**Background**

A tool rental firm wants a battery-powered floor tile laying robot: a robot arm on a driven cart. Tilers hire it to lay large tiles, which strain backs and need two people. The units are loaded, knocked and run by new hands every week, on indoor sites with dust, damp floors and wet adhesive.

**Goals**

- Lay square tiles of 450 to 900 mm side and up to 20 kg.
- Lay a 900 mm tile straight ahead, clear of the cart and its fittings, and tiles centred up to 500 mm to either side of the cart's middle line.
- Leave at most 1 mm of height step between neighbouring tiles. Press each tile down with at least 200 N.
- Drive at 0.5 m/s in any direction without turning first. Climb 8° ramps and 20 mm sills.
- Work for 5 hours at an average of 1,300 W, and recharge within 8 hours.

**Constraints**

- 120 robots a year.
- Passes a doorway 800 mm wide and 2,000 mm high with the arm on.
- The cart, with controls and front fittings, is at most 1,350 mm long.
- At most 700 kg.
- 48 V battery system, to suit the firm's chargers.
- The front takes an adhesive spreader of up to 50 kg, lifted by at least 80 mm for travel, and a coupling for a 200 kg tile trolley on level floors. Both will be made to suit the robot.
- Tools mount on a flange to ISO 9409-1-100-6-M8, as the firm owns others.
- People work in the same rooms. The moving cart must stop before it reaches someone. A lifted tile must stay held for at least 30 s if its holding supply fails.
- The battery and a worn wheel drive must be changeable without taking off the arm.

**Design reasoning**

**Where the tile has to go**

The front fittings end 398 mm ahead of the arm's waist axis. A 900 mm tile laid clear of them has its centre at 398 + 450 = 848 mm. I let the wrist work to 950 mm ahead and 650 mm aside.

At 950 mm the wrist, gripper and tile (58 kg) hang at full distance, with the forearm (23 kg), elbow (18 kg) and upper arm (41 kg) closer in. With these estimated masses the shoulder carries (58 × 0.95 + 23 × 0.79 + 18 × 0.63 + 41 × 0.38) × 9.81, about 1,000 N m. In the far corner of that field, 1,151 mm from the waist, it is about 1,150 N m.

**Arm at the front, cabinet behind**

With the waist in the middle of the deck, the wrist would have to reach 305 mm further. That adds 58 × 9.81 × 0.305 = 174 N m at the shoulder and leaves no place for the electrics. So the waist stands at the front and the cabinet behind it, where it also weighs against the tile.

A level tile needs three positions, one turn and two tilts, so the arm has six axes. A four-axis arm would need a tilting head as well. The links are 915 and 855 mm long.

**Keeping a narrow cart upright**

The wheel track is 380 mm, so that wheels steered square stay within the 580 mm deck. Outriggers would need clear floor beside the cart, often freshly tiled. Instead the safety controller keeps the wrist inside the limits above, where I estimate 400 N m left against tipping, still to be tested.

The rear plate is 25 mm steel for its weight. It is 19 kg at 0.77 m behind the front wheels; at 10 mm thick it would give up about 85 N m of that margin.

**Wheels that find the floor, then lock**

Castors and two driven wheels cannot move sideways. Turning on the spot sweeps a circle of about 1.5 m. Roller wheels could, but adhesive would clog the rollers. I use four driven 200 mm wheels, each steered ±100°.

- Drive: 1.27 N m × 50 × 0.88 = 56 N m a wheel. With 3% rolling drag, an 8° ramp with tile and raised spreader (703 kg) asks 29 N m.
- Sill: on a 20 mm step the lever is 60 mm, so the peak of 160 N m lifts 2,670 N a wheel. An even share is 1,700 N, but the front wheels carry more: at full reach with a raised spreader (6,900 − 260/0.66)/2 = 3,250 N each, which is too much. So the arm must be drawn in for a sill.
- Steering: 26 N m × 62/18 × 0.9 = 80 N m.

Rigid wheels would rock on an uneven floor. Rocking 2 mm over the track moves a tile 500 mm aside by 2.6 mm. So each module slides on three 25 mm poles and can drop 8 mm while driving. At rest a 4 kN rod lock holds it. Half the laden robot on one wheel is 3.2 kN. With the tile in the far corner of the field, the nearest wheel carries about 6.4 − 400/660 − 400/380 = 4.7 kN, so over a hollow its lock may slip, by 8 mm at most. Before release each module needs 7 kN of holding force, more than the robot weighs with tile and raised spreader (6.9 kN); room for the larger lock has to be found. The arm moves only when all four locks report shut.

**Joints and their margins**

| Axis | Asked | Rated |
|---|---|---|
| Shoulder | 1,150 N m | 1,600 N m |
| Elbow, forearm level | about 600 N m | 780 N m |
| Roll bearing, tilting | 700 N m | 900 N m |
| Pitch or roll, tile held on edge | about 230 N m | 230 N m |

The 980 N m reducer that turns the waist would fall short at the shoulder. Pitch and roll have no margin with a tile on edge, so the controller must limit how long a tile is held so, by a time to be worked out from the motors' heating. Hollow reducers let the harness run inside, where hirers cannot tear it. Two motor families, built on frameless stators, serve all six axes. Each has a spring-applied brake and two encoder boards.

**Links that are light only where it pays**

The turret stands 20 mm behind the front wheel line, so its weight hardly affects tipping forward; it is cast iron. Upper arm, elbow, fork and wrist are sand-cast A356, which suits hollow shapes at 120 a year. Only their seats and joint faces are milled. The forearm is a 6061 tube, 172 mm outside and 134 mm inside. Even 700 N m of bending gives it under 5 MPa at its screw pockets, so its joints set its size.

The frame is welded from laser-cut S235 under a 12 mm deck. Its seats for foot, poles and lock rods are milled after welding, so that the poles stand parallel. Most covers are moulded in ABS; the roll motor's, which follows the elbow casting, is sintered in PA12. Foam gaskets close those on the arm.

**Holding and bedding the tile**

Edge clamps need room in the joint, which is not there. Four 115 mm suction cups fit inside a 450 mm tile with 17 mm to spare and hold 4 × 350 = 1,400 N against 196 N of weight.

If the pump stops, a 1 l tank keeps the vacuum. A leak of 1 l/min lets 0.5 l into 1.15 l in 30 s, so 0.27 of 0.7 bar is left, or about 540 N.

A 250 N presser and four vibrators bed the tile through a plate on rubber mounts, which keep the shaking off the sensors. Laser detectors measure the tile's height against a laser plane, whose source stands in the room, and a level sensor measures its tilt, so the result does not rest on the arm's accuracy alone.

**Spreader, power and stopping**

One 750 N actuator lifts the front beam by 100 mm on two rails. Spreader and beam weigh about 58 kg, or 570 N. The actuator sits 175 mm off the middle, so the carriages take the skew.

The battery holds 48 V × 170 Ah = 8.2 kWh, against 6.5 kWh needed, and still gives that with a fifth of its capacity lost. At 150 Ah it would fall short after losing a tenth. Its fifteen cells, each about 42 × 174 × 207 mm, stand in two rows of six and one of three, 2 × 174 + 3 × 42 = 474 mm in all. They would fill a 480 mm case, so the case is 516 mm long and its far end steps over the two catches that hold it. At 25 A, inside the 30 A of its socket and fuse, it charges in about 6.8 hours.

A low scanner, six sonars and contact edges feed the safety controller. The field ahead reaches 500 mm beyond the moving cart, which needs 75 mm to react and 130 mm to stop. A tile carried ahead, corner first, can reach 950 + 636 − 398 = 1,188 mm past the front fittings, and up to 636 mm even with the wrist just behind them. Carried aside, it can reach 650 + 636 − 290 = 996 mm past the skirts. So while a tile or the gripper stands out past the cart, the controller switches the scanner to a field of 1,700 mm in the direction of travel, as wide as they reach and within its 5 m range. From the front plate its 275° don't cover the floor behind a tile carried aside, so the controller must bar reversing then; that setting isn't in the model yet. A spreader, raised or lowered, or a coupled trolley may also stand in its plane, 165 mm above the floor. Both must be made to leave it free, or the cart needs another scanner.

**Cables, assembly and service**

Arm cables are loose cores in braided sleeves, which bear twisting. Their 14.5 mm plugs pass the 22 mm liners and the deck's 20 mm holes, so the harness is pulled in with its plugs on.

The frame comes first, then waist, wheel modules, cabinet, front fittings, skirts, arm and gripper. With the cart jacked up, a wheel module comes off downward after three screws at its poles and two at its rod lock, once its leads are unplugged and drawn out. The battery slides out through the side door. Brakes and encoders unscrew; a bonded stator and rotor are changed as a whole motor, at four of the joints together with the reducer.

**Check against the brief**

- Tiles of 450 to 900 mm and 20 kg: met.
- Laying ahead and 500 mm aside: met in reach, with limits of 950 and 650 mm, if the spreader stands no more than 100 mm ahead of the fittings; steadiness there is to be tested.
- Height step of 1 mm: missed where the nearest wheel stands over a hollow, since its 4 kN lock may slip; elsewhere to be tested.
- Pressing: met, 250 N, once the cups are vented.
- Speed and direction: met by calculation; 0.51 m/s.
- Ramp: met on torque; missed on tipping until the arm's limit for driving is worked out and set, and then to be tested.
- Sill: missed at full reach, 3,250 N on a front wheel against 2,670 N; to be tested once the arm's limit for driving is set. The lift must be raised on ramps and sills.
- Running: met, 6.3 hours with a new battery and 5 hours once it has lost a fifth of its capacity.
- Charging: about 6.8 hours if the firm's chargers give 25 A; 8 hours takes at least 170/8 = 21.3 A. The firm has yet to state their current.
- Doorway: met. The robot is 719 mm wide over shoulder cover and shoe, and about 1,770 mm high with the elbow up.
- Cart length: met, 1,188 mm.
- Mass: met, 633 kg.
- 48 V: met by the battery; whether the chargers suit its fifteen cells, about 54.8 V when full, must be asked too.
- Spreader: met, 100 mm of lift; the skewed pull is to be tested.
- Trolley: met on traction. At 3% rolling drag it asks 60 N of 2,240 N.
- Tool flange: met, six M8 on a 100 mm circle with a 63 mm pilot.
- Stopping and tile holding: 205 mm and over 30 s by calculation; both to be tested. Stopping isn't shown where the scanner's view is blocked.
- Dust, damp and knocks: to be tested.
- Battery and wheel drive: met.

These trade-offs and open points remain as well. Stretched out level with a tile, the shoulder would carry about 2,000 N m and the elbow about 800 N m, both above their ratings, so software must prevent that pose. The cabinet blocks the arm's rear sweep. A raised spreader takes about 140 N m of the tipping margin, and the 260 N m left at full reach are used up on an 8° slope if the centre of gravity is only 0.27 m high. Before release the safety controller must be set to keep the arm drawn in while the lift is up or the cart drives; how far has to be worked out for a stop on the ramp and for the sill. The model still has the 4 kN locks and lacks this setting for the arm. The reducers' ratings must be confirmed with their maker.

design.py (build123d, millimetres) builds the pieces and their assembly, and ends with product, the parts list, where each made piece names the folder of its shop programs. Its other words: bodies: what moves as one, the first standing still; joins: how the copies of a body hold; joints: a tree, each at 0 in the pose drawn; stops: copies that meet at the end of a range; couples: gears, screws, belts and cables; rolls: how it runs on the floor; springs: their two ends; cables: drawn only; order: each copy with the way it comes from, and how far; show: about six seconds of the product at work; along: threaded on before the wire is fixed; yearly: how many are made in a year; spec: the ratings, loads, sizes and flows of such a product; drives: what moves each axis; tools: tool points with their payload. Part 1 of 7:

FILE: design.py
"""Floor tile laying robot: a six-axis arm with a vacuum gripper on a cart with four steered wheels."""

import math
from collections import defaultdict, namedtuple
from functools import cache

from build123d import *


def polar(radius, degrees):
    return radius * math.cos(math.radians(degrees)), radius * math.sin(math.radians(degrees))


def bolt_circle(count, diameter, z, start=0):
    return [(*polar(diameter / 2, start + k * 360 / count), z) for k in range(count)]


def corners(dx, dy, z, x=0, y=0):
    return [(x + i * dx, y + j * dy, z) for i in (-1, 1) for j in (-1, 1)]


def level(points, z):
    return [(p[0], p[1], z) for p in points]

# ---- Threads and fits. Screws are 10.9; those in the joints, the wheel modules and the gripper go in with medium thread locker
PITCH = {3: 0.5, 4: 0.7, 5: 0.8, 6: 1, 8: 1.25, 10: 1.5, 12: 1.75}
CLEAR = {3: 3.4, 4: 4.5, 5: 5.5, 6: 6.6, 8: 9, 10: 11, 12: 13.5}  # ISO 273, medium
COUNTERBORE = {3: 6.5, 4: 8, 5: 9.5, 6: 11, 8: 14, 10: 17.5, 12: 20}
CAP_HEAD = {3: (5.5, 2.5), 4: (7, 3), 5: (8.5, 4), 6: (10, 5), 8: (13, 6), 10: (16, 8), 12: (18, 10)}  # ISO 4762: head, key
CLINCH = {3: (6.3, 1.5, 4.2), 4: (7.9, 2, 5.4), 5: (8.7, 2, 6.4)}  # body, height, shank
SLIP = 0.06  # play of pilots and bonded seats
BUSH_PRESS = 0.045  # an r7 bush in its H7 seat
BEARING_PLAY = 0.025  # H7 seats, in which the outer rings are bonded
JOURNAL = {20: 20.013, 35: 35.02, 50: 50.02}  # ground to m5, for bearings of C3 clearance
GROMMET, WIDE_GROMMET = 20, 36  # holes that cables pass
EDGE, LEAD_IN = 0.5, 0.8  # chamfers on turned edges and on milled seats
DOWEL, DOWEL_GRIP, DOWEL_SLIP = 8, 10, 8.02  # pressed into one piece, and a reamed slip fit in the other
END_FLOAT = 0.8  # room behind a support bearing's outer ring, which finds its place before its bond sets
BOND = 0.2  # play of a drawn tube in its bonded seat
DRAFT = 1.5  # degrees, on sand castings
COVER_WALL, COVER_SEAT = 3, 4  # plastic covers: wall, and floor under a screw head
GASKET, GASKET_GAP, GASKET_WIDTH, NIB = 2, 1.3, 9, 8  # foam, and the height to which the nibs under a cover's posts let it be squeezed
X, Y, Z = Vector(1, 0, 0), Vector(0, 1, 0), Vector(0, 0, 1)
UP = (Align.CENTER, Align.CENTER, Align.MIN)

# ---- Arm motors: two families, built from parts; z runs back from the mounting face
Family = namedtuple("Family", "name stator gap rotor ends housing flange pcd screws screw hub hub_pcd hub_screw stub bearing through liner brake brake_length brake_pcd brake_screw ring")
LARGE = Family("large", 115, 88, 72, 7, 127, 150, 139, 8, 5, 96, 84, 5, 50, 65, 40, 38, 112, 26, 100, 5, 70)
SMALL = Family("small", 70, 52, 40, 5, 82, 104, 94, 4, 4, 57, 49, 3, 35, 47, 27, 25, 68, 22, 60, 3, 48)  # its liner lets a plug pass beside two cables
Motor = namedtuple("Motor", "name family stack torque watts")
MOTOR_3KW, MOTOR_2KW = Motor("3 kW", LARGE, 76, 12.5, 3000), Motor("2 kW", LARGE, 38, 6.4, 2000)
MOTOR_750W, MOTOR_400W = Motor("750 W", SMALL, 34, 2.4, 750), Motor("400 W", SMALL, 18, 1.27, 400)
STACK_Z, HUB_Z, HUB_FLANGE, MOTOR_FLANGE, MOTOR_PILOT = 24, 5, 6, 5, 3
THIN_BEARING, REAR_WALL, AIR_GAP, LEAD_HOLE = 7, 10, 0.6, 8
RING_WIDTH, BOARD_POST, PCB = 9, 11, 1.6  # encoder ring and the posts of its board
ENCODER_BOARD, ENCODER_HOLES, RING_SCREW = (24, 44), [(0, -17), (0, 17)], 3.5
MOTOR_SOCKET, SOCKET_FLAT, SOCKET_SCREW = (22, 24, 15), 1.6, 7.2  # width, length, height; depth of its flat; its screws from the middle
MOTOR_PLUG, PLUG_NOSE, PLUG_LATCH = (14.5, 24), (11, 7), (0.4, 3.5)  # body and nose: diameter, length; latch: rise, depth in the socket
STEADY, STEADY_LEG = (14, 17), 8  # the liner's steady, on two posts over the brake: underside, top
MOTOR_CAP = (122, 23)  # closes the waist motor: diameter, height over the brake
NOSE_LENGTH, NOSE_PILOT, NOSE_BEARING = 24, 64, (50, 80, 16)  # front bearing of the waist motor
BRIDGE_PLATE, BRIDGE_FOOT, BRIDGE_BOSS, BRIDGE_BEARING = 10, 10, 18, (20, 42, 12)  # front bearing of the pitch motor
BRIDGE_SCREWS = corners(62, 12, -BRIDGE_PLATE)

# ---- Reducers: z = 0 is the back of the flange, and the output looks up
Reducer = namedtuple("Reducer", "name family outer flange pcd screws screw sunk body rear front output out_z out_pcd out_screws out_screw out_grip dowel_pcd")
WAIST = Reducer("Waist", LARGE, 258, 65, 236, 12, 8, 0, 204, 20, 0, 200, 70, 184, 8, 8, 15, 0)
SHOULDER = Reducer("Shoulder", LARGE, 244, 74, 222, 12, 10, 20, 196, 28, 0, 196, 80, 150, 10, 12, 20, 150)
ELBOW = Reducer("Elbow", LARGE, 202, 22, 186, 12, 6, 7, 172, 42, 0, 166, 27, 110, 8, 10, 16, 130)
WRIST = Reducer("Wrist", SMALL, 147, 9, 132, 8, 6, 0, 115, 22, 16, 97, 29, 48, 8, 8, 10, 64)
ROLL = Reducer("Roll", SMALL, 154, 9, 140, 8, 6, 0, 124, 38, 16, 97, 29, 64, 8, 8, 10, 64)
LINER_SEAT, LINER_STOP, WAIST_HUB = 18, 5, 12  # the liner stops on a lip this far under the face
OUTPUT_PILOT = (32, 3)  # recess in the output of the small reducers

# ---- Spur gears and toothed belts
MODULE, GEAR_FACE = 2, 14
WAIST_TEETH, WAIST_PINION_TEETH = 76, 21
BELT_PITCH, BELT_WIDTH, BELT_LAND, PULLEY_TEETH = 5, 9, 0.57, (20, 40)  # HTD 5M
PULLEY_HUB, PULLEY_WIDTH, KEYED_SHAFT, KEY = 7, 13, 14, 5

DECK_Z, WAIST_X, SHOULDER_Z = 385, -305, 700
UPPER_ARM, FOREARM = 915, 855  # shoulder to elbow, elbow to wrist centre
UPPER_LEAN, FOREARM_DROP = 9, 49  # degrees: forward from upright, down from level
ELBOW_FOLD = 90 - UPPER_LEAN + FOREARM_DROP

# ---- Foot and waist; z from the deck
FOOT_RADIUS, FOOT_TAIL, FOOT_HEIGHT, FOOT_BOSS, FOOT_SEAT = 115, 140, 22, (210, 32), 29
GEAR_POCKET = 18.5
WAIST_CENTRES = MODULE * (WAIST_TEETH + WAIST_PINION_TEETH) / 2
FOOT_SCREWS = [(*polar(102, a), 0) for a in (90, 135, 180, 225, 270)] + [(92, -98, 0), (92, 98, 0)]
FOOT_DOWELS = [(124, -92, 0), (124, 92, 0)]
WAIST_RING = 43

# ---- Links. In each, x runs along the link (but across the turret, where y is up) and z along the joint's axis toward the near side
TURRET_HALF, TURRET_TOP, TURRET_NEAR, TURRET_FAR, TURRET_DISC = 123, 148, 50, -55, (262, 25)
TURRET_WALL, TURRET_FLOOR = 13, 22
TURRET_BOTTOM = DECK_Z + FOOT_SEAT + WAIST.out_z + WAIST_RING - SHOULDER_Z
TURRET_COVER_SCREWS = [(side * x, y, TURRET_FAR) for side in (-1, 1) for x, y in ((115, -128), (67, 127))]
TURRET_COVER_DEPTH, TURRET_COVER_BACK, TURRET_COVER_BAND = 177, 2, (17, 1.2)  # the band round its rim: width, rise
ARM_INNER, ARM_OUTER, ARM_HEAD = 133, 246, 90
ARM_ENDS, ARM_WAIST = (138, 112), [(660, 80, 1200), (430, 80, 1500), (175, 98, 400)]  # end radii; x, half width, blend
ARM_WALL, ARM_FLOOR, ARM_PAD, ARM_HARNESS, ARM_RIBS = 9, 142, 155, 64, (295, 415, 565, 720)
ARM_COVER_SCREWS = [(x, side * y, ARM_OUTER) for x, y in ((150, 94), (250, 83), (330, 78), (515, 71), (610, 72), (800, 87)) for side in (-1, 1)] + [(x, 0, ARM_OUTER) for x in ARM_RIBS]
ARM_COVER, ARM_COVER_OPENINGS = 2, (220, 180)  # under the two caps
SHOULDER_CAP = [(0, 192, 25), (-132, 108, 40), (-146, -40, 200), (-95, -141, 60), (125, -141, 45), (146, -55, 100), (146, 100, 25)]
SHOULDER_CAP_SIDE, SHOULDER_CAP_DEPTH, SHOULDER_CAP_TIP = 30, 135, (55, 36)
SHOULDER_CAP_SCREWS = [(*polar(127, a), ARM_OUTER) for a in (70, 180, 290)]
ELBOW_CAP, ELBOW_CAP_FACE, ELBOW_CAP_DEPTH, SPOUT = 224, 182, 58, (135, 160, 36)  # spout: angle, reach, half width
ELBOW_CAP_SCREWS = [(UPPER_ARM + x, y, ARM_OUTER) for x, y, _ in bolt_circle(3, 204, 0, -36)]
ELBOW_BARREL, ELBOW_NEAR, ELBOW_FAR, ELBOW_NOSE, ELBOW_REAR = 224, 88, -100, (168, 136), -114
ELBOW_WALL, ELBOW_FLOOR, ELBOW_MOUTH = 9, 66, 176
ELBOW_HOOD = (-62, 66, 114, -38, 50)  # x from, to, height above the axis, z from, to
ELBOW_LID_SCREWS = bolt_circle(4, 202, ELBOW_FAR, 45)
ELBOW_REAR_SCREWS = [(ELBOW_REAR, y, z) for y in (-60, 60) for z in (-34, 34)]
ELBOW_PLUG = (22, 1.5 - ELBOW_HOOD[2], 4)
ELBOW_TEST_PORT = (49, ELBOW_PLUG[1], -2)  # a screw shuts the port where the arm is tried for leaks
ROLL_RING, ROLL_NECK, TUBE, TUBE_BORE, TUBE_START, TUBE_END = (164, 42), 148, 172, 136, 210, 556
TUBE_PCD, TUBE_POCKET = 156, (46, 40, 12)  # pocket: length, width, land under the screw head
TUBE_SEAT = 8  # depth of the turned seat at each end
FORK_ROOT, FORK_FLANGE = FOREARM - TUBE_END, (176, 22)
CHEEK_INNER, CHEEK_OUTER, CHEEK_RADIUS, CHEEK_END = 54, 75, 86, 264  # the cast inner faces stay 3 clear of the wrist
PITCH_SEAT, PITCH_BELT = 68, 100  # the reducer's seat; teeth of the belt
CHEEK_COVER_SCREWS = [(x, side * y) for x, y in ((92, 58), (248, 44)) for side in (-1, 1)]
BELT_COVER_DEPTH, CABLE_COVER_DEPTH = 63, 47
WRIST_BODY, WRIST_FLAT, WRIST_SHELF, WRIST_END = 170, 50, 123, 160
WRIST_WINDOW, TRUNNION_PCD, TRUNNION_CAP = 74, 85, (98, 124, 112)  # cap: pilot, flange, screw circle
TRUNNION_JOURNAL, TRUNNION_SEAL, TRUNNION_SEAL_Z = (20, 28), (55, 72, 8), 11  # from the wrist's far flat
FACE_SEAL, FACE_SEAL_GROOVE = (102, 114, 5), (116, 3)  # it lies in the wrist's near flat, with its lip on the reducer's case
SERVICE_PORT, SERVICE_HOLE, SERVICE_RIM = (60, 81, 0), 40, 46  # behind the wrist, over the flange motor's plug
SEAL = (80, 100, 10)  # shaft seal of the roll and flange axes
TOOL_FLANGE, TOOL_PCD, TOOL_PILOT, TOOL_DISC = 125, 100, 63, 25  # ISO 9409-1-100-6-M8

# ---- Frame and skirts
DECK_HALF, DECK_WIDTH, DECK_CORNER, DECK = 460, 290, 25, 12
SPOT, SPOT_PLAY = 1, 2  # seats for the arm's foot, the poles and the lock rods are milled into the welded frame: depth, and play across
FRAME_TOP, FRAME_BOTTOM, SKIRT = DECK_Z - DECK, 65, 2
FRAME_SIDE = DECK_WIDTH - SKIRT
BULKHEAD_X, BULKHEAD, FLOOR, RAIL = 186, 12, 15, (432, 30, 8)  # rail: half length, height, thickness
END_HALF, FRONT_PLATE, END_BOTTOM = 248, 10, 180
# The frame's rear is of heavy plate: it carries the cabinet, and weighs against the arm when a tile is laid
REAR_PLATE, WEB_Y, WEB_BOTTOM = 25, 30, 125
SKIRT_HEM = [(-470, 262), (-424, 262), (-383, 174), (-276, 174), (-226, FRAME_BOTTOM, 10), (222, FRAME_BOTTOM, 25), (243, 90, 40), (275, 178), (470, 178)]
SKIRT_WINDOWS = [(204, 237, 278, 339), (204, 218, 86, 144)]
RAIL_SCREWS = [(x, 364) for x in (-405, -292, -180, 180, 292, 405)]
BULKHEAD_SCREWS = (78, 186)
DOOR_HALF, DOOR_TOP, DOOR_GAP = 175, 352, 1.5
HINGES, HINGE, HINGE_SCREWS = (108, 310), (46, 8, 3), (-12, BULKHEAD_X + BULKHEAD / 2 - DOOR_HALF)  # length, knuckle, leaf
DOOR_NUTS = [(DOOR_HALF + HINGE_SCREWS[0], z + dz) for z in HINGES for dz in (-14, 14)]
LOCK_X, LOCKS, DOOR_PLUGS = -104, (118, 296), [(122, 279), (122, 308)]
HATCH = (-75, 111, 194, 340)
HATCH_SCREWS = [(x + i * dx, z + j * dz) for x, i in ((HATCH[0], 1), (HATCH[1], -1)) for z, j in ((HATCH[2], 1), (HATCH[3], -1)) for dx, dz in ((10, 22), (22, 10))]
PANEL_BARREL, PANEL_HOLE = 22, 22.3
BATTERY, BATTERY_X = (280, 480, 255), 30
BATTERY_STEP = (36, 24)  # the pack's far end reaches on over its catches: how far, and the height of its underside
BATTERY_SCREWS, BATTERY_CATCHES = ([(BATTERY_X + x, y, 0) for x in (-100, 100)] for y in (-255, 263))
BATTERY_FOOT, BATTERY_CATCH = 4, (16, 40, 12)  # catch: neck, head, height
DECK_EARTH = (300, 200)
SONAR, SONAR_SCREWS, SONAR_EYE = (28, 42, 26), [(0, y, 0) for y in (-14, 14)], (18, 16)  # along its beam, across, high; its face from the screws, its eye
SIDE_SONAR, REAR_SONAR = (268, 302), 77  # behind the skirts' upper windows: y, z; under the rear plate: y
SIDES = {"near": -1, "far": 1}
DECK_CABLES = {"battery plus": (104, -200), "battery minus": (145, -228), "front near wheel": (62, -200), "front far wheel": (62, 200), "edge": (216, 230),
               "rear near wheel": (335, -190), "rear far wheel": (335, 190), "rear near steering": (211, -98), "rear far steering": (211, 98),
               **{name: (110, 28 * k - 166) for k, name in enumerate(("shoulder", "pitch", "twist", "tool", "flange", "elbow"))},
               **{name: (110, 28 * k + 50) for k, name in enumerate(("waist", "front near steering", "lift", "front far steering"))},
               **{name: (70, 28 * k + 22) for k, name in enumerate(("near strip", "scanner", "far strip"))},
               **{name.format(side): (x, sense * y) for side, sense in SIDES.items()
                  for name, x, y in (("front {} sonar", 62, 228), ("front {} lock", 62, 172), ("rear {} sonar", 212, 200), ("rear {} lock", 238, 150), ("back {} sonar", 414, REAR_SONAR))}}  # a hole for each cable that leaves the cabinet
# The arm's harness is of loose ETFE cores in greased braided sleeves, which bear twisting: 1.5 mm2 a phase for the large motors, 0.5 for
# the small ones, and 0.75 a rail to the tool. The wheel motors have torsion cable of 2.5 mm2 a phase, the steering 1.5, the battery 35
LARGE_CABLE, SMALL_CABLE, WHEEL_CABLE, BATTERY_CABLE, SENSOR_CABLE, STRIP_CABLE = 9, 7, 12, 12, 5, 3
CABLE_SIZES = {LARGE_CABLE: "waist shoulder elbow steering", SMALL_CABLE: "twist pitch flange tool", WHEEL_CABLE: "wheel plus minus", SENSOR_CABLE: "lift scanner sonar lock", STRIP_CABLE: "edge strip"}
SLIDING_CABLES = [f"rear {side} {kind}" for side in SIDES for kind in ("wheel", "steering", "lock")]  # they drop straight onto a module and follow its droop and steering
MEMBRANE = 0.8  # of their grommets
DECK_UNITS = {"Braking resistor": ((370, 0, 0), (60, 200, 40, 0, 95, 12)), "Tilt sensor": ((290, 0, 0), (60, 36, 22, 25, 0, 10))}  # place; size, screws, outlet
DECK_PLUGS = [(-363, y) for y in (-207, 207)]
SKIRT_TAB, SKIRT_TAB_SCREW = (16, 24, 8), (256, 292)  # the tab behind the skirt's front end

# ---- Wheel modules; z from the floor
WHEELS = {"front near": (-325, -190, 0), "front far": (-325, 190, 90), "rear near": (335, -190, 0), "rear far": (335, 190, 90)}  # x, y, turn of the module plate
STEER_SOCKETS, STEER_SOCKET = dict(zip(WHEELS, (90, 270, 180, 180))), (36, -100)  # the way each steering motor's socket looks; its radius and its mouth
WHEEL_GLAND = 38  # from the wheel motor's axis
TYRE, RIM, TYRE_BAND = (200, 60), 160, 165
LEG_Y, LEG, LEG_RADIUS, LEG_TOP = -34, 12, 71, 276
GUARD_HALF, GUARD_BACK, GUARD_BOTTOM, GUARD = 66, 44, 192, 4  # the gussets end 11 clear of the tread
WHEEL_BELT, HUB_PCD, RIM_PCD, SERVO_PCD = 85, 108, 50, 70
WHEEL_COVER, WHEEL_COVER_SCREWS, LEG_HOLE = (65, 26), corners(54, 42, 0, 0, 114), 32
SLEW, SLEW_Z, SLEW_PCDS = (55, 120, 15), 293, (65, 105)  # crossed roller ring 5515, eight holes in each ring
MODULE_Z, MODULE_PLATE, STEER_GEAR_Z = 306, 12, 322
STEER_SHAFT = STEER_GEAR_Z + GEAR_FACE - 0.5 - MODULE_Z
STEER_TEETH, IDLER_TEETH, STEER_PINION_TEETH, STEER_LINE = 62, 25, 18, 135  # the gears lie on a line at this angle
IDLER_AT = polar(MODULE * (STEER_TEETH + IDLER_TEETH) / 2, STEER_LINE)
STEER_MOTOR_AT = polar(MODULE * (STEER_TEETH + 2 * IDLER_TEETH + STEER_PINION_TEETH) / 2, STEER_LINE)
IDLER_PIN, IDLER_BUSH = (16, 28, 3), (22, 16)  # pin: journal, collar, its height; bush: outside, length
GEAR_GUARD, GEAR_GUARD_SCREWS = (69, 27, 28), [(70, y, 0) for y in (-33, 33)]  # end radii, height; x runs toward the pinion
POLES, POLE, POLE_BUSH, DROOP = [(-66, -66), (66, -66), (66, 66)], 25, (28, 20), 8  # bush: outside, length
POLE_FOOT, POLE_HEAD = (44, 6), (24, 7)  # the pole's flange under the deck; the counterbore for its screw
SLEEVE, SLEEVE_SEAT, SLEEVE_TAIL = 36, 34, 5  # a guide sleeve: outside, in the plate, its length below the plate
SLEEVE_TOP = FRAME_TOP - POLE_FOOT[1] - MODULE_Z
ROD_LOCK, ROD_LOCK_AT, LOCK_ROD = (26, 46, 45), (97, 10), (12, 72)  # case; ahead of the steering axis and outboard of it; rod: diameter, length
ROD_LOCK_SCREWS = [(0, y, 0) for y in (-16, 16)]
WHEEL_SPRING = dict(wire=3, outer=44, active_coils=4, free_length=62, fitted_length=SLEEVE_TOP - MODULE_PLATE)

# ---- Front fixture
POST_Y, POST, POST_Z = 227, (20, 40), (66, 365)
POST_X = -DECK_HALF - POST[0]
POST_SCREWS, GUIDE_SCREWS, CHEEK_SCREWS, LUG_SCREWS = (288, 320), range(91, 236, 60), (205, 258), (304, 336)  # a size 15 rail has a pitch of 60
GUIDE_LENGTH = 170
CARRIER_X, CARRIER_HALF, CARRIER_BOTTOM, CARRIER, BRACKET = -570, 253, 274, 5, 3
SIDE_CHEEK, CHEEK_STRIP = (-597, 187, 273, 4), (6, 8)  # front, bottom, top, thickness; the contact strip that is its lower edge
LIFT, CARRIAGE_Z, CARRIAGE_X = 100, 100, POST_X - 24
BEAM, BEAM_X, BEAM_Z, BEAM_HALF, BEAM_END = (120, 40, 3), -628, 92, 200, 8
SHOE_X, SHOE, SHOE_SCREWS = -609, (146, 127, 6), [(-59, 101), (59, 101)]  # length, reach, wall
STRIP_SCREWS = [(x, 36) for x in (-45, 0, 45)]
BEAM_VENTS = [(42, BEAM[1] / 2, side * (BEAM_HALF - 20)) for side in (-1, 1)]  # open in the oven, then shut by screws
BEAM_FRONT, BUFFER_Z = BEAM_X - BEAM[0] / 2 - 5, 94  # the heads of two screws are the spreader's stops
MAST_X, MAST_Y, MAST, MAST_TOP, ROD_AT = -588, 295, (8, 45), 330, (-574, 264)
ACTUATOR_X, ACTUATOR_Y, ACTUATOR_PINS = -531, -175, (47, 350)
COUPLING_Y, LATCH_Y = -130, 150
LIFT_CABLE_HOLE, SCANNER_CABLE_HOLE, WHEEL_CABLE_HOLE = (-30, 300), (0, 275), (190, 345)
SCANNER, SCANNER_WINDOW, SCANNER_AT = (80, 80, 65), (64, 28), (-114, 184)  # case; the window under it; y, and z of the case's underside
SCANNER_SCREWS = [(0, y, SCANNER[2] + 9) for y in (-28, 28)]
CLIP_X, HARNESS_CLIP_AT = -50, (-100, -96)  # under the deck, far from the axes so that the cables have length to twist
WRIST_CLIP_X, WRIST_CLIP_POST = 112, 20  # on the fork's far cheek
Clip = namedtuple("Clip", "d screw end run arc")  # what it holds; from its axis to the screw and to the legs' end; straight rubber, and how far it goes round
P_CLIPS = {"P-clip": Clip(WHEEL_CABLE, 13.5, 19.5, 5.93, 289), "Wrist clip": Clip(15, 14.5, 20.5, 6.74, 293), "Harness clip": Clip(27, 22, 28, 9.5, 304)}
HARNESS_BUSHES = {"Turret bush": (28, 40, 20), "Elbow bush": (24, 44, 12)}  # bore, outside, length
HARNESS_Y, HARNESS_Z, HARNESS_TIES = 22, 215, ARM_RIBS[::2]  # the harness is tied to two posts of the upper arm
P_CLIP_W = 12  # width of the steel band
P_CLIP_T = 0.8  # thickness of the band
P_CLIP_LINER = 1.5  # thickness of the rubber under the band
P_CLIP_BEND = 1.5  # inner radius of the upper leg's bend
P_CLIP_HOLE = 5.3  # screw hole
P_CLIP_WIDE = 14.4  # width over the rubber

# ---- Cabinet; z from the deck
CABINET_FRONT, CABINET_BACK, CABINET_HALF, CABINET_TOP, CABINET_SHEET, CABINET_BEND = -35, 457, 275, 741, 2, 4
CABINET_SLOPE, CABINET_SEAM = (115, 147), 443
SOLE, SOLE_GASKET, SOLE_SHIM, SOLE_OPENING = 4, 4, (6.4, 12, 3), (-17, 431, 244)  # a closed frame under the walls, on foam that is squeezed to the height of six spacers
SOLE_TOP = SOLE_SHIM[2] + SOLE
CABINET_SCREWS = [(x, y, SOLE_TOP) for x in (25, 205, 370) for y in (-257, 257)]
BACK_TOP, BACK_TONGUES, BACK_OPENING, BACK_SEAL = 580, (40, 570), (248, 34, 556), 17  # its flanges inside the walls: from, to; the opening behind it: half width, sill, lintel
EAVE = (8, 262)  # the roof runs on over the back: how far, half width
KNOB_X, KNOBS = 414, (137, 545)
FRONT_KNOB, FRONT_SOCKET = (-215, 443), (-218, 388)
FANS, FAN, FAN_HOLES, FAN_WIRE = [(-130, 470), (130, 470)], 120, 105, 1.6
BACK_UNITS = {"Charge socket": (-130, 300), "Release selector": (130, 300), "Release button": (190, 300)}
ISOLATOR_AT, ISOLATOR, ISOLATOR_SCREWS = (0, 330), (68, 45, 52), corners(27.5, 27.5, 0)  # body, its depth, knob
FAN_FILTER = (124, 10)
FRONT_COVER, FRONT_COVER_SCREWS = (-66, 96, 515, 556), [(y, 545) for y in (11, 86)]
STOP_BUTTON_AT, SIDE_STOP = 95, (150, CABINET_HALF, 500)  # down the slope; a second one on the far wall
CABINET_EARTH, BACK_EARTH = (300, CABINET_HALF, 60), (200, 170)
OUTLET, FILTER_MAT = [(y, z) for y in (-150, 0, 150) for z in range(60, 130, 14)], (220, 46, 130, 10)  # mat: half width, z from, to, thickness
GEAR_PLATE_X, GEAR_PLATE_Y, GEAR_PLATE = -15, (-200, 240), 4
GEAR_PLATE_SCREWS = [(22, y, GEAR_PLATE) for y in (-170, 0, 170)]
PEDESTAL_X, PEDESTAL, PEDESTAL_SCREWS = 24, (96, 100, 105), corners(28, 44, 0)
LIDAR, LIDAR_SCREWS = (70, 96, 60), bolt_circle(3, 44, 0)
BRACKET_Y, BRACKET_SCREWS = -123, [(-226, 129), (-226, 255), (-150, 129)]
STANDOFFS = [(-165, 252), (-50, 106)]  # on the bracket, and on the bare wall
SLOT_PLATE_SCREWS, SLOT_PLATE_GAP = [(-205, 145), (-205, 237)], 20
# Units on the gear plate: width, height, depth, the places (y, z) of their middles, and their sockets
DRIVE_PORTS = "bus_in bus_out control_in control_out supply "
UNITS = {
    "Large arm drive": (85, 170, 190, [(y, 610) for y in (-150, -55, 40)], DRIVE_PORTS + "brake motor"),
    "Computer": (90, 170, 150, [(140, 610)], "supply bus_out network brakes"),
    "Safety controller": (44, 170, 110, [(214, 610)], "bus_out bus_in stop_1 stop_2 control_out mode edge tilt release relay supply scanner near_strip far_strip "
                          + " ".join(name.replace(" ", "_") for name in DECK_CABLES if "sonar" in name)),
    "Small arm drive": (48, 140, 160, [(y, 410) for y in (-170, -115, -60)], DRIVE_PORTS + "brake motor"),
    "Wheel drive": (44, 140, 120, [(y, 410) for y in (10, 62, 114, 166)], DRIVE_PORTS + "steering wheel lock"),
    "Fuse block": (40, 140, 60, [(216, 410)], "wheel_1 wheel_2 wheel_3 wheel_4 charge converter switched isolated battery minus minus_out"),
    "Earth bar": (24, 90, 34, [(216, 255)], "earth_1 earth_2 earth_3 supply"),
    "Main fuse": (36, 90, 45, [(-172, 255)], "out tap in"),
    "Contactor": (58, 80, 70, [(y, 255) for y in (-115, -48)], "out in coil tap"),
    "Safety relay": (36, 90, 110, [(5, 255)], "input supply coil_1 coil_2 lift brakes tool"),
    "Converter": (64, 90, 120, [(62, 255)], "in out"),
    "Lift drive": (36, 90, 70, [(120, 255)], "bus_in control_in supply motor"),
    "Network switch": (36, 90, 90, [(170, 255)], "computer lidar service tool supply"),
    "Arm supply": (220, 130, 210, [(-75, 105)], "drive_1 drive_2 drive_3 drive_4 drive_5 drive_6 plus minus earth resistor"),
    "Tool terminal": (20, 90, 60, [(48, 115)], "network switched supply tool"),
    "Circuit breaker": (40, 110, 90, [(214, 105)], "in computer safety relay network lidar fan_1 fan_2 release tool"),
}
UNIT_SOCKET = (10, 5)  # height, and depth of its keyed mouth
BRAKE_BOARD, BRAKE_BOARD_AT = (120, 100), (122, 110)
BRAKE_PLUGS = {"safety relay": (-37, -39), "computer": (-2, -39), "release": (30, -39), **{f"brake {k}": (17 * k - 59, 39) for k in range(1, 7)}}
BRAKE_BOARD_HOLES = corners(55, 45, 0)

# ---- Gripper; z from the top of its bottom plate
NECK, NECK_LENGTH, NECK_FLANGES = 85, 63, (10, 14)  # the neck clears the heads of the flange's screws
TOP_PLATE, COLUMN, COLUMN_LENGTH = (95, 100, 25), 20, 198
BOTTOM_PLATE = (230, 180, 20)
COLUMNS, STRUT, STRUT_HEAD, STRUT_FOOT = corners(78, 50, 0), 26, (64, 84), (193, 142)
CUPS, CUP, CUP_Z, CUP_TRAVEL, STEM = corners(150, 115, 0), (115, 19), -47, 8, 18
G_QUARTER, G_EIGHTH, G_TAP_DRILL, TUBE_Z = (13.157, 1.337), (9.728, 0.907), 8.8, 52
STEM_TOP, FITTING = 9, (13, 16, 6)  # the push-in fitting: across flats, height, thread
CUP_SPRING = dict(wire=2, outer=30, active_coils=2.5, free_length=29, fitted_length=21)
CUP_BUSH, CUP_SEAL = (24, 19, 30, 3), 1.5  # bush: outside, length, flange, its thickness
STOP_POSTS = [(x, y, -BOTTOM_PLATE[2]) for x in (-215, -22, 215) for y in (-166, 166)]
PRESSER_SCREWS, PRESSER_STROKE = corners(30, 30, 8), 20
PRESSER_FLANGE, BUFFER, BUFFERS = (66, 11), (15, 15), bolt_circle(4, 48, 0, 45)  # diameter, its underside below the plate's top; rubber mounts: diameter, height
PRESS_PLATE, PRESS_PLATE_Z = (64, 8), -PRESSER_FLANGE[1] - BUFFER[1]  # half width, thickness; its top
PRESS_PAD, PRESS_PADS = (20, 3), corners(52, 52, 0)
PRESSER_HOOD, PRESSER_HOOD_SCREWS = (52, 56, 187), corners(18, 67, 2)
VIBRATORS, VIBRATOR_RISE, VIBRATOR_SCREWS = [(x, y, 44) for x in (-100, 45) for y in (-96, 96)], 40, 27  # their axes; from the foot to the axis, and to a screw
VIBRATOR_POST, VIBRATOR_POST_SCREWS, VIBRATOR_WINDOW = (12, 30, 104), [(0, y, 0) for y in (-9, 9)], (-71, 16, 21)  # the posts rise through two windows: x from, to, half width
EDGE_LIGHTS = [(-175, -171, 0), (175, -171, 0), (175, 171, 0)]
DETECTORS = [(-212, -108, 0), (212, -108, 0), (212, 108, 0)]
RANGE_SENSOR = (-22, -160, 0)
RANGE_EYE, RANGE_LENS, RANGE_HOLE = (0, 11, 0), 11, 13  # it looks down at the tile through the bottom plate, beside a stop post
BOX = (-229, -100, -70, 178, 185)
BOX_SCREWS = [(x, y, 0) for x in (-195, -118) for y in (BOX[2] + 13, BOX[3] - 13)]
BOX_FITTINGS = [(BOX[0], y, 92) for y in (-20, 145)]
PUMP_AT, VALVE_AT, GRIPPER_BOARD_AT, GRIPPER_BOARD = (-165, -12, 0), (-127, 48, 0), (-194, 71, 0), (58, 100)
PUMP, MANIFOLD, VACUUM_FILTER = (104, 60, 66), (28, 50, 50), (30, 36)
TANK, TANK_AT, TANK_SCREWS = (78, 230, 74), (-186, 144), corners(25, 25, 0)  # it hangs on the box's far wall: x, z of its middle
RELEASE_VALVE, RELEASE_VALVE_Y = (28, 50, 30), -30  # on the tank's side
GRIPPER_BOARD_HOLES = corners(25, 46, 0)
GRIPPER_PLUGS = {"tool cable": (-22, -28), "vision": (-24, -5), "sensors": (-24, 10), "box 1": (-24, 25), "box 2": (-12, 45), "vacuum switch": (2, 45), "load cell": (14, 45),
                 "presser": (12, -45), "vibrators": (24, -28), "pump": (24, -6), "valve": (24, 9), "lights": (24, 24)}
TOOL_SOCKET_AT, TOOL_SOCKET = (-68, 0, COLUMN_LENGTH), (28, 50, 44, 20)  # under the top plate: length, width, height, screws
SPLITTER_AT, SPLITTER = (-53, 0, 0), (24, 130, 20, 60)
BOOM, BOOM_SCREWS, BOOM_CABLE_HOLE = (-305, -68, 58, 12), [(-82, y, 0) for y in (-25, 25)], (-112, 0, 0)
CAMERA_HOOD, CAMERA_HOOD_SCREWS = (-380, -129, 146, 97, 37), [(-150, y, 0) for y in (-38, 38)]  # x from, to, half width, height, skirt
CAMERAS, ANTENNA_AT = [(-349, y, 0) for y in (-112, 112)], (80, 55)
HOOD_POSTS, HOOD_POST = [(-296, y, 0) for y in (-50, 50)], (12, CAMERA_HOOD[3] - 3)  # they carry the hood beside the cameras
VISION_AT, LEVEL_AT, CABLE_GUARD_SCREW = (-200, 0, 0), (-268, 0, 0), (-77, -90, 0)


# ======== Sketches and holes that many pieces use


def mirrored(half):
    """A whole outline from its half at +y, which runs toward -x."""
    return [*half, *[(p[0], -p[1], *p[2:]) for p in half[::-1] if p[1]]]


def outline(points):
    """A face within corners (x, y) or (x, y, corner radius)."""
    spots = [Vector(p[0], p[1]) for p in points]
    if sum(a.cross(b).Z for a, b in zip(spots, spots[1:] + spots[:1])) < 0:
        return outline(points[::-1])
    turns = []
    for k, spot in enumerate(spots):
        radius = points[k][2] if len(points[k]) > 2 else 0
        back, on = (spots[k - 1] - spot).normalized(), (spots[(k + 1) % len(spots)] - spot).normalized()
        half = math.radians(back.get_angle(on)) / 2
        leg = radius / math.tan(half)
        turns.append((spot + back * leg, spot + (back + on).normalized() * (radius / math.sin(half) - radius), spot + on * leg) if radius else (spot,))
    edges = []
    for turn, following in zip(turns, turns[1:] + turns[:1]):
        if len(turn) == 3:
            edges.append(Edge.make_three_point_arc(*turn))
        if (following[0] - turn[-1]).length > 1e-5:
            edges.append(Edge.make_line(turn[-1], following[0]))
    return Face(Wire(edges))


def oblong(x0, x1, y0, y1, radius=0):
    return outline([(x0, y0, radius), (x1, y0, radius), (x1, y1, radius), (x0, y1, radius)])


def round_end(radius, toward):
    """The corner at -x that closes an outline by an arc about the origin, tangent to the line from `toward`."""
    touch = math.atan2(toward[1], toward[0]) + math.acos(radius / math.hypot(*toward[:2]))
    return -radius, radius * math.tan((math.pi - touch) / 2), radius


def profile(points, edge=EDGE):
    """The half section of a round piece from (diameter, z) or (diameter, z, radius); square outer corners are chamfered."""
    spots = [Vector(p[0] / 2, p[1]) for p in points]
    sense = sum(a.cross(b).Z for a, b in zip(spots, spots[1:] + spots[:1]))
    broken = []
    for k, spot in enumerate(spots):
        back, on = spots[k - 1] - spot, spots[(k + 1) % len(spots)] - spot
        square = abs(back.get_angle(on) - 90) < 1 and on.cross(back).Z * sense > 0
        if edge and square and spot.X and len(points[k]) == 2 and min(back.length, on.length) > 2.5 * edge:
            broken += [tuple(spot + way.normalized() * edge)[:2] for way in (back, on)]
        else:
            broken.append((spot.X, spot.Y, *points[k][2:]))
    return Plane.XZ * outline(broken)


def tube_section(bore_d, outer_d, z0, z1, edge=EDGE):
    return profile([(bore_d, z0), (outer_d, z0), (outer_d, z1), (bore_d, z1)], edge)


def folded(line, thickness, radius):
    """The section of bent sheet: `line` is one surface, and the metal lies to its left."""
    spots, near, far = [Vector(*p) for p in line], [], []
    lefts = [Z.cross((b - a).normalized()) for a, b in zip(spots, spots[1:])]
    for k, spot in enumerate(spots):
        before, after = lefts[max(k - 1, 0)], lefts[min(k, len(lefts) - 1)]
        across = spot + (before + after) * (thickness / (1 + before.dot(after)))
        turn = before.cross(after).Z
        radii = (0, 0) if abs(turn) < 1e-9 else (radius + thickness, radius) if turn > 0 else (radius, radius + thickness)
        near.append((spot.X, spot.Y, radii[0]))
        far.append((across.X, across.Y, radii[1]))
    return outline(near + far[::-1])


def gear_outline(teeth, module=2, backlash=0.15):
    """Involute spur teeth of 20 degrees; one tooth lies on +x."""
    pitch, involute = module * teeth / 2, lambda a: math.tan(a) - a
    base, root, tip = pitch * math.cos(math.radians(20)), pitch - 1.25 * module, pitch + module
    low = max(base, root)
    half = lambda r: math.degrees((math.pi * module / 2 - backlash) / (2 * pitch) + involute(math.radians(20)) - involute(math.acos(min(base / r, 1))))
    edges = []
    for k in range(teeth):
        mid, step = k * 360 / teeth, 360 / teeth
        flanks = [[polar(r, mid + side * half(r)) for r in (low, (low + tip) / 2, tip)] for side in (-1, 1)]
        feet = [polar(root, mid + half(low)), polar(root, mid + step - half(low))]
        edges += [Edge.make_three_point_arc(*flanks[0]), Edge.make_line(flanks[0][2], flanks[1][2]), Edge.make_three_point_arc(*flanks[1][::-1])]
        run = [flanks[1][0], *feet, polar(low, mid + step - half(low))] if low > root else feet
        edges += [Edge.make_line(a, b) for a, b in zip(run, run[1:])]
    return Face(Wire(edges))


def boss(points, out, diameter, height, mode=Mode.ADD):
    with Locations(*[Plane(p, z_dir=out) for p in points]):
        Cylinder(diameter / 2, height, align=UP, mode=mode)


def bore(points, out, diameter, depth):
    """Holes that start at `points` on a face that looks along `out`."""
    boss(points, -out, diameter, depth, Mode.SUBTRACT)


def seat_bore(point, out, diameter, depth):
    """A milled seat with its lead-in."""
    bore([point], out, diameter, depth)
    with Locations(Plane(point, z_dir=-out)):
        Cone(diameter / 2 + LEAD_IN, diameter / 2, LEAD_IN, align=UP, mode=Mode.SUBTRACT)


def tap(points, out, size, grip):
    """Blind threads for screws that reach `grip` into them, with the tap's run-out and the tap drill below it."""
    bore(points, out, size, grip + 1.5 * PITCH[size])
    bore(points, out, round(size - PITCH[size] + 0.001, 1), grip + 3.5 * PITCH[size])


def counterbore(points, out, size, depth, through):
    bore(points, out, CLEAR[size], through)
    bore(points, out, COUNTERBORE[size], depth)


def countersink(points, out, size, through):
    bore(points, out, CLEAR[size], through)
    with Locations(*[Plane(p, z_dir=-out) for p in points]):
        Cone(1.12 * size, size / 2, 0.62 * size, align=UP, mode=Mode.SUBTRACT)


def block(x0, x1, y0, y1, z0, z1, mode=Mode.ADD):
    with Locations(((x0 + x1) / 2, (y0 + y1) / 2, (z0 + z1) / 2)):
        Box(abs(x1 - x0), abs(y1 - y0), abs(z1 - z0), mode=mode)


def slab(face, z0, z1, plane=Plane.XY, mode=Mode.ADD, taper=0):
    """Extrudes a sketch from z0 to z1 along the normal of `plane`."""
    extrude(plane.offset(z0) * face, amount=abs(z1 - z0), dir=plane.z_dir * math.copysign(1, z1 - z0), taper=taper, mode=mode)


def stacked(sections, ruled=True):
    """A solid lofted through (z, sketch)."""
    return Solid.make_loft([(Plane.XY.offset(z) * face).outer_wire() for z, face in sections], ruled)


def drafted(shape, z0, z1, parting=0):
    """A solid from z0 to z1 whose sides lean in from the parting; shape(inset) is its sketch."""
    heights = sorted({z0, z1, min(max(parting, z0), z1)})
    return stacked([(z, shape(abs(z - parting) * math.tan(math.radians(DRAFT)))) for z in heights])


def cover_shell(outer, inner, seats, height, draft=0.75, post=13):
    """A plastic cover with hollow posts for sunk M4 screws; the posts stand on the rim's plane."""
    pins = lambda d, z: [Solid.make_cone(d / 2, d / 2 + height * math.tan(math.radians(draft)), height, Plane((x, y, z))) for x, y, _ in seats]
    with BuildPart() as cover:
        add(outer)
        add(inner - pins(post, 0), mode=Mode.SUBTRACT)
        boss(seats, Z, CLEAR[4], 2 * COVER_SEAT, Mode.SUBTRACT)
        add(pins(COUNTERBORE[4], COVER_SEAT), mode=Mode.SUBTRACT)
    return cover.part


def with_nibs(cover, seats):
    """The screws draw these down on the metal, and so set the gasket's squeeze."""
    with BuildPart() as nibbed:
        add(cover)
        add([Solid.make_cone(NIB / 2, NIB / 2 - 0.1, GASKET_GAP, Plane(p, z_dir=-Z)) for p in level(seats, 0)])
        bore(level(seats, 0), Z, CLEAR[4], GASKET_GAP)
    return nibbed.part


def gasket(outer, inner, seats):
    """A strip of foam under a cover's rim, with an eye round each nib."""
    with BuildPart() as strip:
        slab(outer, 0, GASKET)
        slab(inner, 0, GASKET, mode=Mode.SUBTRACT)
        boss(level(seats, 0), Z, NIB + 7, GASKET)
        bore(level(seats, GASKET), Z, NIB + 0.4, GASKET)
    return strip.part


def round_face(diameter):
    return Face(Wire.make_circle(diameter / 2))


# ======== Standard parts


def make_screw(standard, size, length):
    lead, (head, key) = min(0.12 * size, 0.6), CAP_HEAD[size]
    shank = [(0, -length), (size - 2 * lead, -length), (size, lead - length)]
    heads = {
        "ISO4762": [(size, 0), (head, 0), (head, 0.9 * size), (head - 0.2 * size, size), (0, size)],
        "ISO7380": [(size, 0), (1.9 * size, 0), (1.9 * size, 0.08 * size), (1.5 * size, 0.35 * size), (0.85 * size, 0.55 * size), (0, 0.55 * size)],
        "ISO10642": [(size, -0.62 * size), (2.24 * size, 0), (0, 0)],
    }[standard]
    with BuildPart() as screw:
        revolve(profile(shank + heads, 0), Axis.Z)
        with BuildSketch(Plane.XY.offset(heads[-1][1])):
            RegularPolygon(key / 2 if standard == "ISO4762" else 0.31 * size, 6, major_radius=False)
        extrude(amount=-(0.55 if standard == "ISO4762" else 0.4) * size, mode=Mode.SUBTRACT)
    return screw.part


def make_ring(bore_d, outer_d, length, edge=0.0):
    """Washers, spacers, dowels, tubes and the room of coil springs."""
    with BuildPart() as ring:
        revolve(tube_section(bore_d, outer_d, 0, length, edge), Axis.Z)
    return ring.part


def make_clinch_nut(size):
    body, height, shank = CLINCH[size]
    with BuildPart() as nut:
        revolve(profile([(size, -0.9), (shank, -0.9), (shank, 0), (body, 0), (body, height), (size, height)], 0), Axis.Z)
    return nut.part


def make_stud():
    with BuildPart() as stud:
        revolve(profile([(0, 0), (5, 0), (5, 11.4), (3.8, 12), (0, 12)], 0), Axis.Z)
    return stud.part


def make_nut(size, across, height):
    with BuildPart() as nut:
        with BuildSketch():
            RegularPolygon(across / 2, 6, major_radius=False)
            Circle(size / 2, mode=Mode.SUBTRACT)
        extrude(amount=height)
    return nut.part


def make_ring_terminal():
    with BuildPart() as terminal:
        slab(outline(mirrored([(10, 2.5), round_end(5, (10, 2.5))])), 0, 1)
        bore([(0, 0, 1)], Z, 5.3, 1)
        boss([(8, 0, 3.2)], X, 6, 12)
    return terminal.part


def make_grommet(hole, grip, bore_d=0):
    inside = [(bore_d, 2), (bore_d, -grip / 3), (hole - 3, -grip - 2)] if bore_d else [(hole - 6, 2), (hole - 6, -grip - 2)]
    with BuildPart() as grommet:
        revolve(profile([*inside, (hole + 1, -grip - 2), (hole + 3, -grip), (hole, -grip), (hole, 0), (hole + 6, 0), (hole + 5, 2)], 0), Axis.Z)
    return grommet.part


def make_membrane_grommet(cable_d):
    """Only the thin membrane touches the cable, which turns and slides in it and has its free length in the cabinet."""
    ring = make_grommet(GROMMET, DECK)
    with BuildPart() as grommet:
        add(ring)
        revolve(profile([(cable_d, 0), (cable_d, -MEMBRANE), (GROMMET, -MEMBRANE), (GROMMET, 0)], 0), Axis.Z)
    return grommet.part


def make_flanged_bush(bore_d, outer_d, length, flange_d, flange):
    with BuildPart() as bush:
        revolve(profile([(bore_d, -flange), (flange_d, -flange), (flange_d, 0), (outer_d + BUSH_PRESS, 0), (outer_d + BUSH_PRESS, length), (bore_d, length)], 0.3), Axis.Z)
    return bush.part


# ======== Motors and reducers of the arm


def bearing_z(motor):
    return STACK_Z + motor.stack + motor.family.ends + 3


def motor_length(motor):
    return bearing_z(motor) + REAR_WALL


def shaft_end(motor):
    return motor_length(motor) + motor.family.brake_length + RING_WIDTH


def board_posts(family, z):
    return [(side * (family.ring / 2 + 2 + x), y, z) for side in (-1, 1) for x, y in ENCODER_HOLES]


def steady_legs(family, z):
    return bolt_circle(2, family.ring + STEADY_LEG + 4, z, 90)

def socket_seat(motor):
    return Vector(motor.family.housing / 2 - SOCKET_FLAT, 0, bearing_z(motor) - 6)


def socket_screws(at):
    return [tuple(at + Y * side * SOCKET_SCREW) for side in (-1, 1)]


def make_motor_housing(motor):
    f, shoulder, seat, end = motor.family, STACK_Z + motor.stack, bearing_z(motor), motor_length(motor)
    floor, flat = seat + THIN_BEARING + END_FLOAT, socket_seat(motor)
    with BuildPart() as housing:
        revolve(profile([(f.stator + SLIP, 0), (f.flange, 0), (f.flange, MOTOR_FLANGE), (f.housing, MOTOR_FLANGE), (f.housing, end), (f.bearing - 4, end), (f.bearing - 4, floor),
                         (f.bearing + BEARING_PLAY, floor), (f.bearing + BEARING_PLAY, seat), (f.stator - 4, seat), (f.stator - 4, shoulder), (f.stator + SLIP, shoulder)]), Axis.Z)
        bore(bolt_circle(f.screws, f.pcd, MOTOR_FLANGE, 180 / f.screws), Z, CLEAR[f.screw], MOTOR_FLANGE)
        bore(bolt_circle(3, f.brake_pcd, end, 60), Z, f.brake_screw, REAR_WALL)
        block(flat.X, f.housing, -20, 20, flat.Z - MOTOR_SOCKET[1] / 2 - 0.5, end, Mode.SUBTRACT)
        bore([flat], X, LEAD_HOLE - 0.5, 10)  # the windings' leads, to the socket
        bore(socket_screws(flat), X, 3, 9)
    return housing.part


def plug_nose(play=0):
    """Round, with a flat for its key."""
    radius = PLUG_NOSE[0] / 2 + play
    with BuildSketch() as nose:
        Circle(radius)
        split(bisect_by=Plane.YZ.offset(radius - 1), keep=Keep.BOTTOM)
    return nose.sketch


def make_motor_socket():
    """x = 0 is the housing's flat; the plug goes in from behind the motor."""
    wide, long, high = MOTOR_SOCKET
    with BuildPart() as socket:
        slab(oblong(-wide / 2, wide / 2, -long / 2, long / 2, 2), 0, high, Plane.YZ)
        slab(Pos(high / 2, 0) * plug_nose(0.05), long / 2 - PLUG_NOSE[1], long / 2, mode=Mode.SUBTRACT)
        slab(Pos(high / 2, 0) * plug_nose(PLUG_LATCH[0] + 0.05), long / 2 - PLUG_NOSE[1], long / 2 - PLUG_LATCH[1] + 0.1, mode=Mode.SUBTRACT)
        bore(socket_screws(X * high), X, CLEAR[3], high)
        bore(socket_screws(X * high), X, 6, high - 6)
    return socket.part


def make_motor_plug():
    """z = 0 is the socket's mouth."""
    diameter, length = MOTOR_PLUG
    with BuildPart() as plug:
        revolve(profile([(0, 0), (diameter, 0), (diameter, length - 6), (diameter - 3, length), (0, length)]), Axis.Z)
        slab(plug_nose(), 0, 0.5 - PLUG_NOSE[1])
        add(stacked([(-PLUG_LATCH[1] - drop, plug_nose(PLUG_LATCH[0] * rise).face()) for drop, rise in ((0, 1), (0.5, 1), (2.5, -0.1))]))
    return plug.part


def make_rotor_shaft(motor):
    f, seat, brake, end = motor.family, bearing_z(motor), motor_length(motor) + 2, shaft_end(motor)
    with BuildPart() as shaft:
        revolve(profile([(f.through, HUB_Z - 3), (f.through + 6 - SLIP, HUB_Z - 3), (f.through + 6 - SLIP, HUB_Z), (f.hub, HUB_Z), (f.hub, HUB_Z + HUB_FLANGE), (f.rotor + 2.4, HUB_Z + HUB_FLANGE),
                         (f.rotor + 2.4, STACK_Z - 2), (f.rotor - SLIP, STACK_Z - 2), (f.rotor - SLIP, STACK_Z + motor.stack + 2), (f.stub + 3.6, STACK_Z + motor.stack + 2), (f.stub + 3.6, seat),
                         (JOURNAL[f.stub], seat), (JOURNAL[f.stub], seat + THIN_BEARING), (f.stub - 1 - SLIP, seat + THIN_BEARING), (f.stub - 1 - SLIP, end), (f.through, end)], 0.3), Axis.Z)
        bore(bolt_circle(4, f.hub_pcd, HUB_Z + HUB_FLANGE, 45), Z, CLEAR[f.hub_screw], HUB_FLANGE)
        for side in (-1, 1):  # two flats carry the brake disc and the encoder ring
            block(-20, 20, side * (f.stub - 3 - SLIP) / 2, side * f.stub, brake, end, Mode.SUBTRACT)
    return shaft.part


def make_stator(motor):
    f, top = motor.family, STACK_Z + motor.stack
    with BuildPart() as stator:
        revolve(tube_section(f.gap, f.stator, STACK_Z, top, 0), Axis.Z)
        for z in (STACK_Z - f.ends, top):  # end windings
            revolve(tube_section(f.gap + 2.6, f.stator - 6, z, z + f.ends, 1), Axis.Z)
        with Locations((0, 0, STACK_Z)), PolarLocations(f.gap / 2, 12):
            Box(2.4, 1.5, motor.stack, align=UP, mode=Mode.SUBTRACT)
    return stator.part


def make_rotor(motor):
    f = motor.family
    with BuildPart() as rotor:
        revolve(tube_section(f.rotor, f.gap - 2 * AIR_GAP, STACK_Z - 2, STACK_Z + motor.stack + 2, 0), Axis.Z)
        with Locations((0, 0, STACK_Z - 2)), PolarLocations(f.gap / 2 - AIR_GAP, 10):
            Box(5, 1, motor.stack + 4, align=UP, mode=Mode.SUBTRACT)  # between the magnets
    return rotor.part


def make_bearing_ring(bore_d, outer_d, width, ring):
    race = bore_d + 0.32 * (outer_d - bore_d)
    return make_ring(bore_d, race, width) if ring == "inner" else make_ring(race + 0.5, outer_d, width, 0.3)


def make_brake_magnet(f):
    disc = f.brake_pcd - 2.4 * f.brake_screw
    with BuildPart() as magnet:
        revolve(profile([(f.stub + 9, 0), (f.brake, 0), (f.brake, f.brake_length), (f.stub + 9, f.brake_length), (f.stub + 9, 8.3), (disc + 1, 8.3), (disc + 1, 3.7), (f.stub + 9, 3.7)], 0.4), Axis.Z)
        bore(bolt_circle(3, f.brake_pcd, f.brake_length, 60), Z, CLEAR[f.brake_screw], f.brake_length)
        bore(board_posts(f, f.brake_length) + steady_legs(f, f.brake_length), Z, 3, 9)
    return magnet.part


def two_flat_bore(f, length):
    with BuildSketch() as hole:
        Circle((f.stub - 1) / 2)
        Rectangle(f.stub, f.stub - 3, mode=Mode.INTERSECT)
    slab(hole.sketch, 0, length, mode=Mode.SUBTRACT)


def make_brake_disc(f):
    disc = f.brake_pcd - 2.4 * f.brake_screw
    with BuildPart() as wheel:
        revolve(profile([(0, 2), (f.stub + 8.4, 2), (f.stub + 8.4, 4), (disc, 4), (disc, 8), (f.stub + 8.4, 8), (f.stub + 8.4, f.brake_length + 1), (0, f.brake_length + 1)], 0), Axis.Z)
        two_flat_bore(f, f.brake_length + 1)
    return wheel.part


def make_encoder_ring(f):
    """The shaft's flats carry it round, and a set screw on one of them takes up the play."""
    with BuildPart() as ring:
        revolve(tube_section(0, f.ring, 0, RING_WIDTH - 1, 0.3), Axis.Z)
        two_flat_bore(f, RING_WIDTH)
        bore([(0, -f.ring / 2, RING_SCREW)], -Y, 4, f.ring / 2)
    return ring.part


def make_liner_steady(f):
    """Carries the liner's free end, clear of the rotor shaft; z = 0 is the brake's back."""
    (under, top), span = STEADY, steady_legs(f, 0)[0][1]
    with BuildPart() as steady:
        slab(oblong(-6, 6, -span - 4.5, span + 4.5, 6), under, top)
        boss([(0, 0, under)], Z, f.liner + 14, top - under)
        bore([(0, 0, top)], Z, f.liner + 0.4, top)
        bore(steady_legs(f, top), Z, CLEAR[3], top)
    return steady.part


def make_motor_cap():
    """Shuts the waist motor's brake and encoder off from the wheel bay; z = 0 is the brake's back. Rim and leads are set in sealant."""
    (outer, top), rim = MOTOR_CAP, 0.3 - LARGE.brake_length
    with BuildPart() as cap:
        revolve(profile([(outer - 2 * COVER_WALL, rim), (outer, rim), (outer, top, 4), (0, top), (0, top - COVER_WALL), (outer - 2 * COVER_WALL, top - COVER_WALL, 1)], 0), Axis.Z)
        boss(steady_legs(LARGE, 0), Z, STEADY_LEG, top - 1)
        bore(steady_legs(LARGE, top), Z, CLEAR[3], top)
        block(outer / 2 - 6, outer / 2, -12, 12, rim, rim + 16, Mode.SUBTRACT)
    return cap.part


def make_board(size, holes):
    with BuildPart() as board:
        slab(oblong(-size[0] / 2, size[0] / 2, -size[1] / 2, size[1] / 2), 0, PCB)
        bore(level(holes, PCB), Z, 3.2, PCB)
    return board.part


def make_encoder_board():
    return make_board(ENCODER_BOARD, ENCODER_HOLES)


def reducer_screws(r, z):
    return bolt_circle(r.screws, r.pcd, z, 180 / r.screws)


def output_screws(r, z):
    return bolt_circle(r.out_screws, r.out_pcd, z, 180 / r.out_screws)


def output_dowels(r, z):
    return bolt_circle(2, r.dowel_pcd, z)


def case_dowels(r, z):
    return bolt_circle(2, r.pcd, z)


def liner_seat(f):
    """Diameters and depths of the bore in which a liner is bonded."""
    return [(f.liner - 3, 0), (f.liner - 3, LINER_STOP), (f.liner + BOND, LINER_STOP), (f.liner + BOND, LINER_SEAT), (f.through + 10.6, LINER_SEAT)]


def make_reducer_case(r):
    f, top = r.family, r.flange + r.front
    shaft = f.through + 10.6
    back = [(shaft, 8.3 - r.rear), (f.hub + 0.6, 8.3 - r.rear), (f.hub + 0.6, -r.rear - MOTOR_PILOT), (f.stator, -r.rear - MOTOR_PILOT), (f.stator, -r.rear)]
    if r is WAIST:  # driven from the output side, so the case holds the liner
        back = [(d, depth - r.rear) for d, depth in liner_seat(f)[::-1]]
    front = [(r.body - SLIP, r.flange), (r.body - SLIP, top)] if r.front else []
    with BuildPart() as case:
        revolve(profile([*back, (r.body - SLIP, -r.rear), (r.body - SLIP, 0), (r.outer, 0), (r.outer, r.flange), *front, (r.output + 0.6, top), (r.output + 0.6, 2), (shaft, 2)]), Axis.Z)
        bore(reducer_screws(r, r.flange), Z, CLEAR[r.screw], r.flange)
        if r.sunk:
            bore(reducer_screws(r, r.flange), Z, COUNTERBORE[r.screw], r.sunk)
        if r is not WAIST:
            bore(bolt_circle(f.screws, f.pcd, -r.rear, 180 / f.screws), -Z, f.screw, 10)
        if r is ELBOW:
            bore(case_dowels(r, 0), -Z, DOWEL, DOWEL_GRIP)
    return case.part


def make_reducer_output(r):
    f, shaft = r.family, r.family.through + 10.6
    middle = [(shaft, r.out_z)] if r is WAIST else [(d, r.out_z - depth) for d, depth in liner_seat(f)]
    with BuildPart() as output:
        revolve(profile([(shaft, 2.3), (r.output - SLIP, 2.3), (r.output - SLIP, r.out_z), *middle]), Axis.Z)
        bore(output_screws(r, r.out_z), Z, r.out_screw, r.out_grip + 3)
        if r.dowel_pcd:
            bore(output_dowels(r, r.out_z), Z, DOWEL, DOWEL_GRIP)
        if f is SMALL:
            seat_bore((0, 0, r.out_z), Z, *OUTPUT_PILOT)
    return output.part


def make_reducer_input(r):
    f = r.family
    face, sense = (r.out_z + WAIST_HUB, -1) if r is WAIST else (-r.rear - HUB_Z, 1)
    hub = face + sense * (WAIST_HUB - 0.3 if r is WAIST else HUB_Z + 8)
    tip = LINER_SEAT + 0.3 - r.rear if r is WAIST else r.out_z - LINER_SEAT - 0.3
    with BuildPart() as shaft:
        revolve(profile([(f.through + 6, face), (f.hub, face), (f.hub, hub), (f.through + 10, hub), (f.through + 10, tip), (f.through, tip), (f.through, face + sense * 4), (f.through + 6, face + sense * 4)], 0.3), Axis.Z)
        bore(bolt_circle(4, f.hub_pcd, face, 45), Z * -sense, f.hub_screw, 9)
    return shaft.part


def liner_length(r, motor):
    return r.out_z + r.rear - LINER_STOP + (WAIST_HUB + GEAR_FACE + 16 if r is WAIST else motor_length(motor) + r.family.brake_length + STEADY[1])


def make_liner(r, motor):
    return make_ring(r.family.liner - 3, r.family.liner, liner_length(r, motor))


def make_waist_motor_nose():
    f, (journal, seat, width) = LARGE, NOSE_BEARING
    with BuildPart() as nose:
        revolve(profile([(journal + 6, -NOSE_LENGTH - 4), (NOSE_PILOT - SLIP, -NOSE_LENGTH - 4), (NOSE_PILOT - SLIP, -NOSE_LENGTH), (f.flange, -NOSE_LENGTH), (f.flange, 0), (f.stator, 0), (f.stator, MOTOR_PILOT),
                         (f.hub + 3, MOTOR_PILOT), (f.hub + 3, -4), (seat + BEARING_PLAY, -4), (seat + BEARING_PLAY, -4 - width), (seat - 8, -4 - width), (seat - 8, -5 - width), (journal + 6, -5 - width)]), Axis.Z)
        holes = bolt_circle(f.screws, f.pcd, 0, 180 / f.screws)
        tap(holes[::2], Z, f.screw, 7)
        bore(holes[1::2], Z, CLEAR[f.screw], NOSE_LENGTH)
    return nose.part


def stub_hub(f, journal):
    """The end of a stub shaft that the rotor shaft is screwed to."""
    return [(JOURNAL[journal], -4), (journal + 5, -4), (journal + 5, -3), (f.hub, -3), (f.hub, HUB_Z), (f.through + 6, HUB_Z), (f.through + 6, HUB_Z - 4), (0, HUB_Z - 4)]


WAIST_PINION_Z = -NOSE_LENGTH - 15


def make_waist_pinion():
    journal, neck = NOSE_BEARING[0], 34
    with BuildPart() as pinion:
        revolve(profile([(0, WAIST_PINION_Z), (neck, WAIST_PINION_Z), (neck, -5 - NOSE_BEARING[2]), (JOURNAL[journal], -5 - NOSE_BEARING[2]), *stub_hub(LARGE, journal)], 0), Axis.Z)
        slab(gear_outline(WAIST_PINION_TEETH), WAIST_PINION_Z - GEAR_FACE, WAIST_PINION_Z)
        bore(bolt_circle(4, LARGE.hub_pcd, HUB_Z, 45), Z, LARGE.hub_screw, HUB_Z + 3)
    return pinion.part


def make_waist_gear():
    f = LARGE
    with BuildPart() as gear:
        slab(gear_outline(WAIST_TEETH), 0, GEAR_FACE)
        boss([(0, 0, 0)], -Z, f.through + 6 - SLIP, 3)
        bore([(0, 0, GEAR_FACE)], Z, f.through, GEAR_FACE + 3)
        countersink(bolt_circle(4, f.hub_pcd, GEAR_FACE, 45), Z, f.hub_screw, GEAR_FACE)
    return gear.part
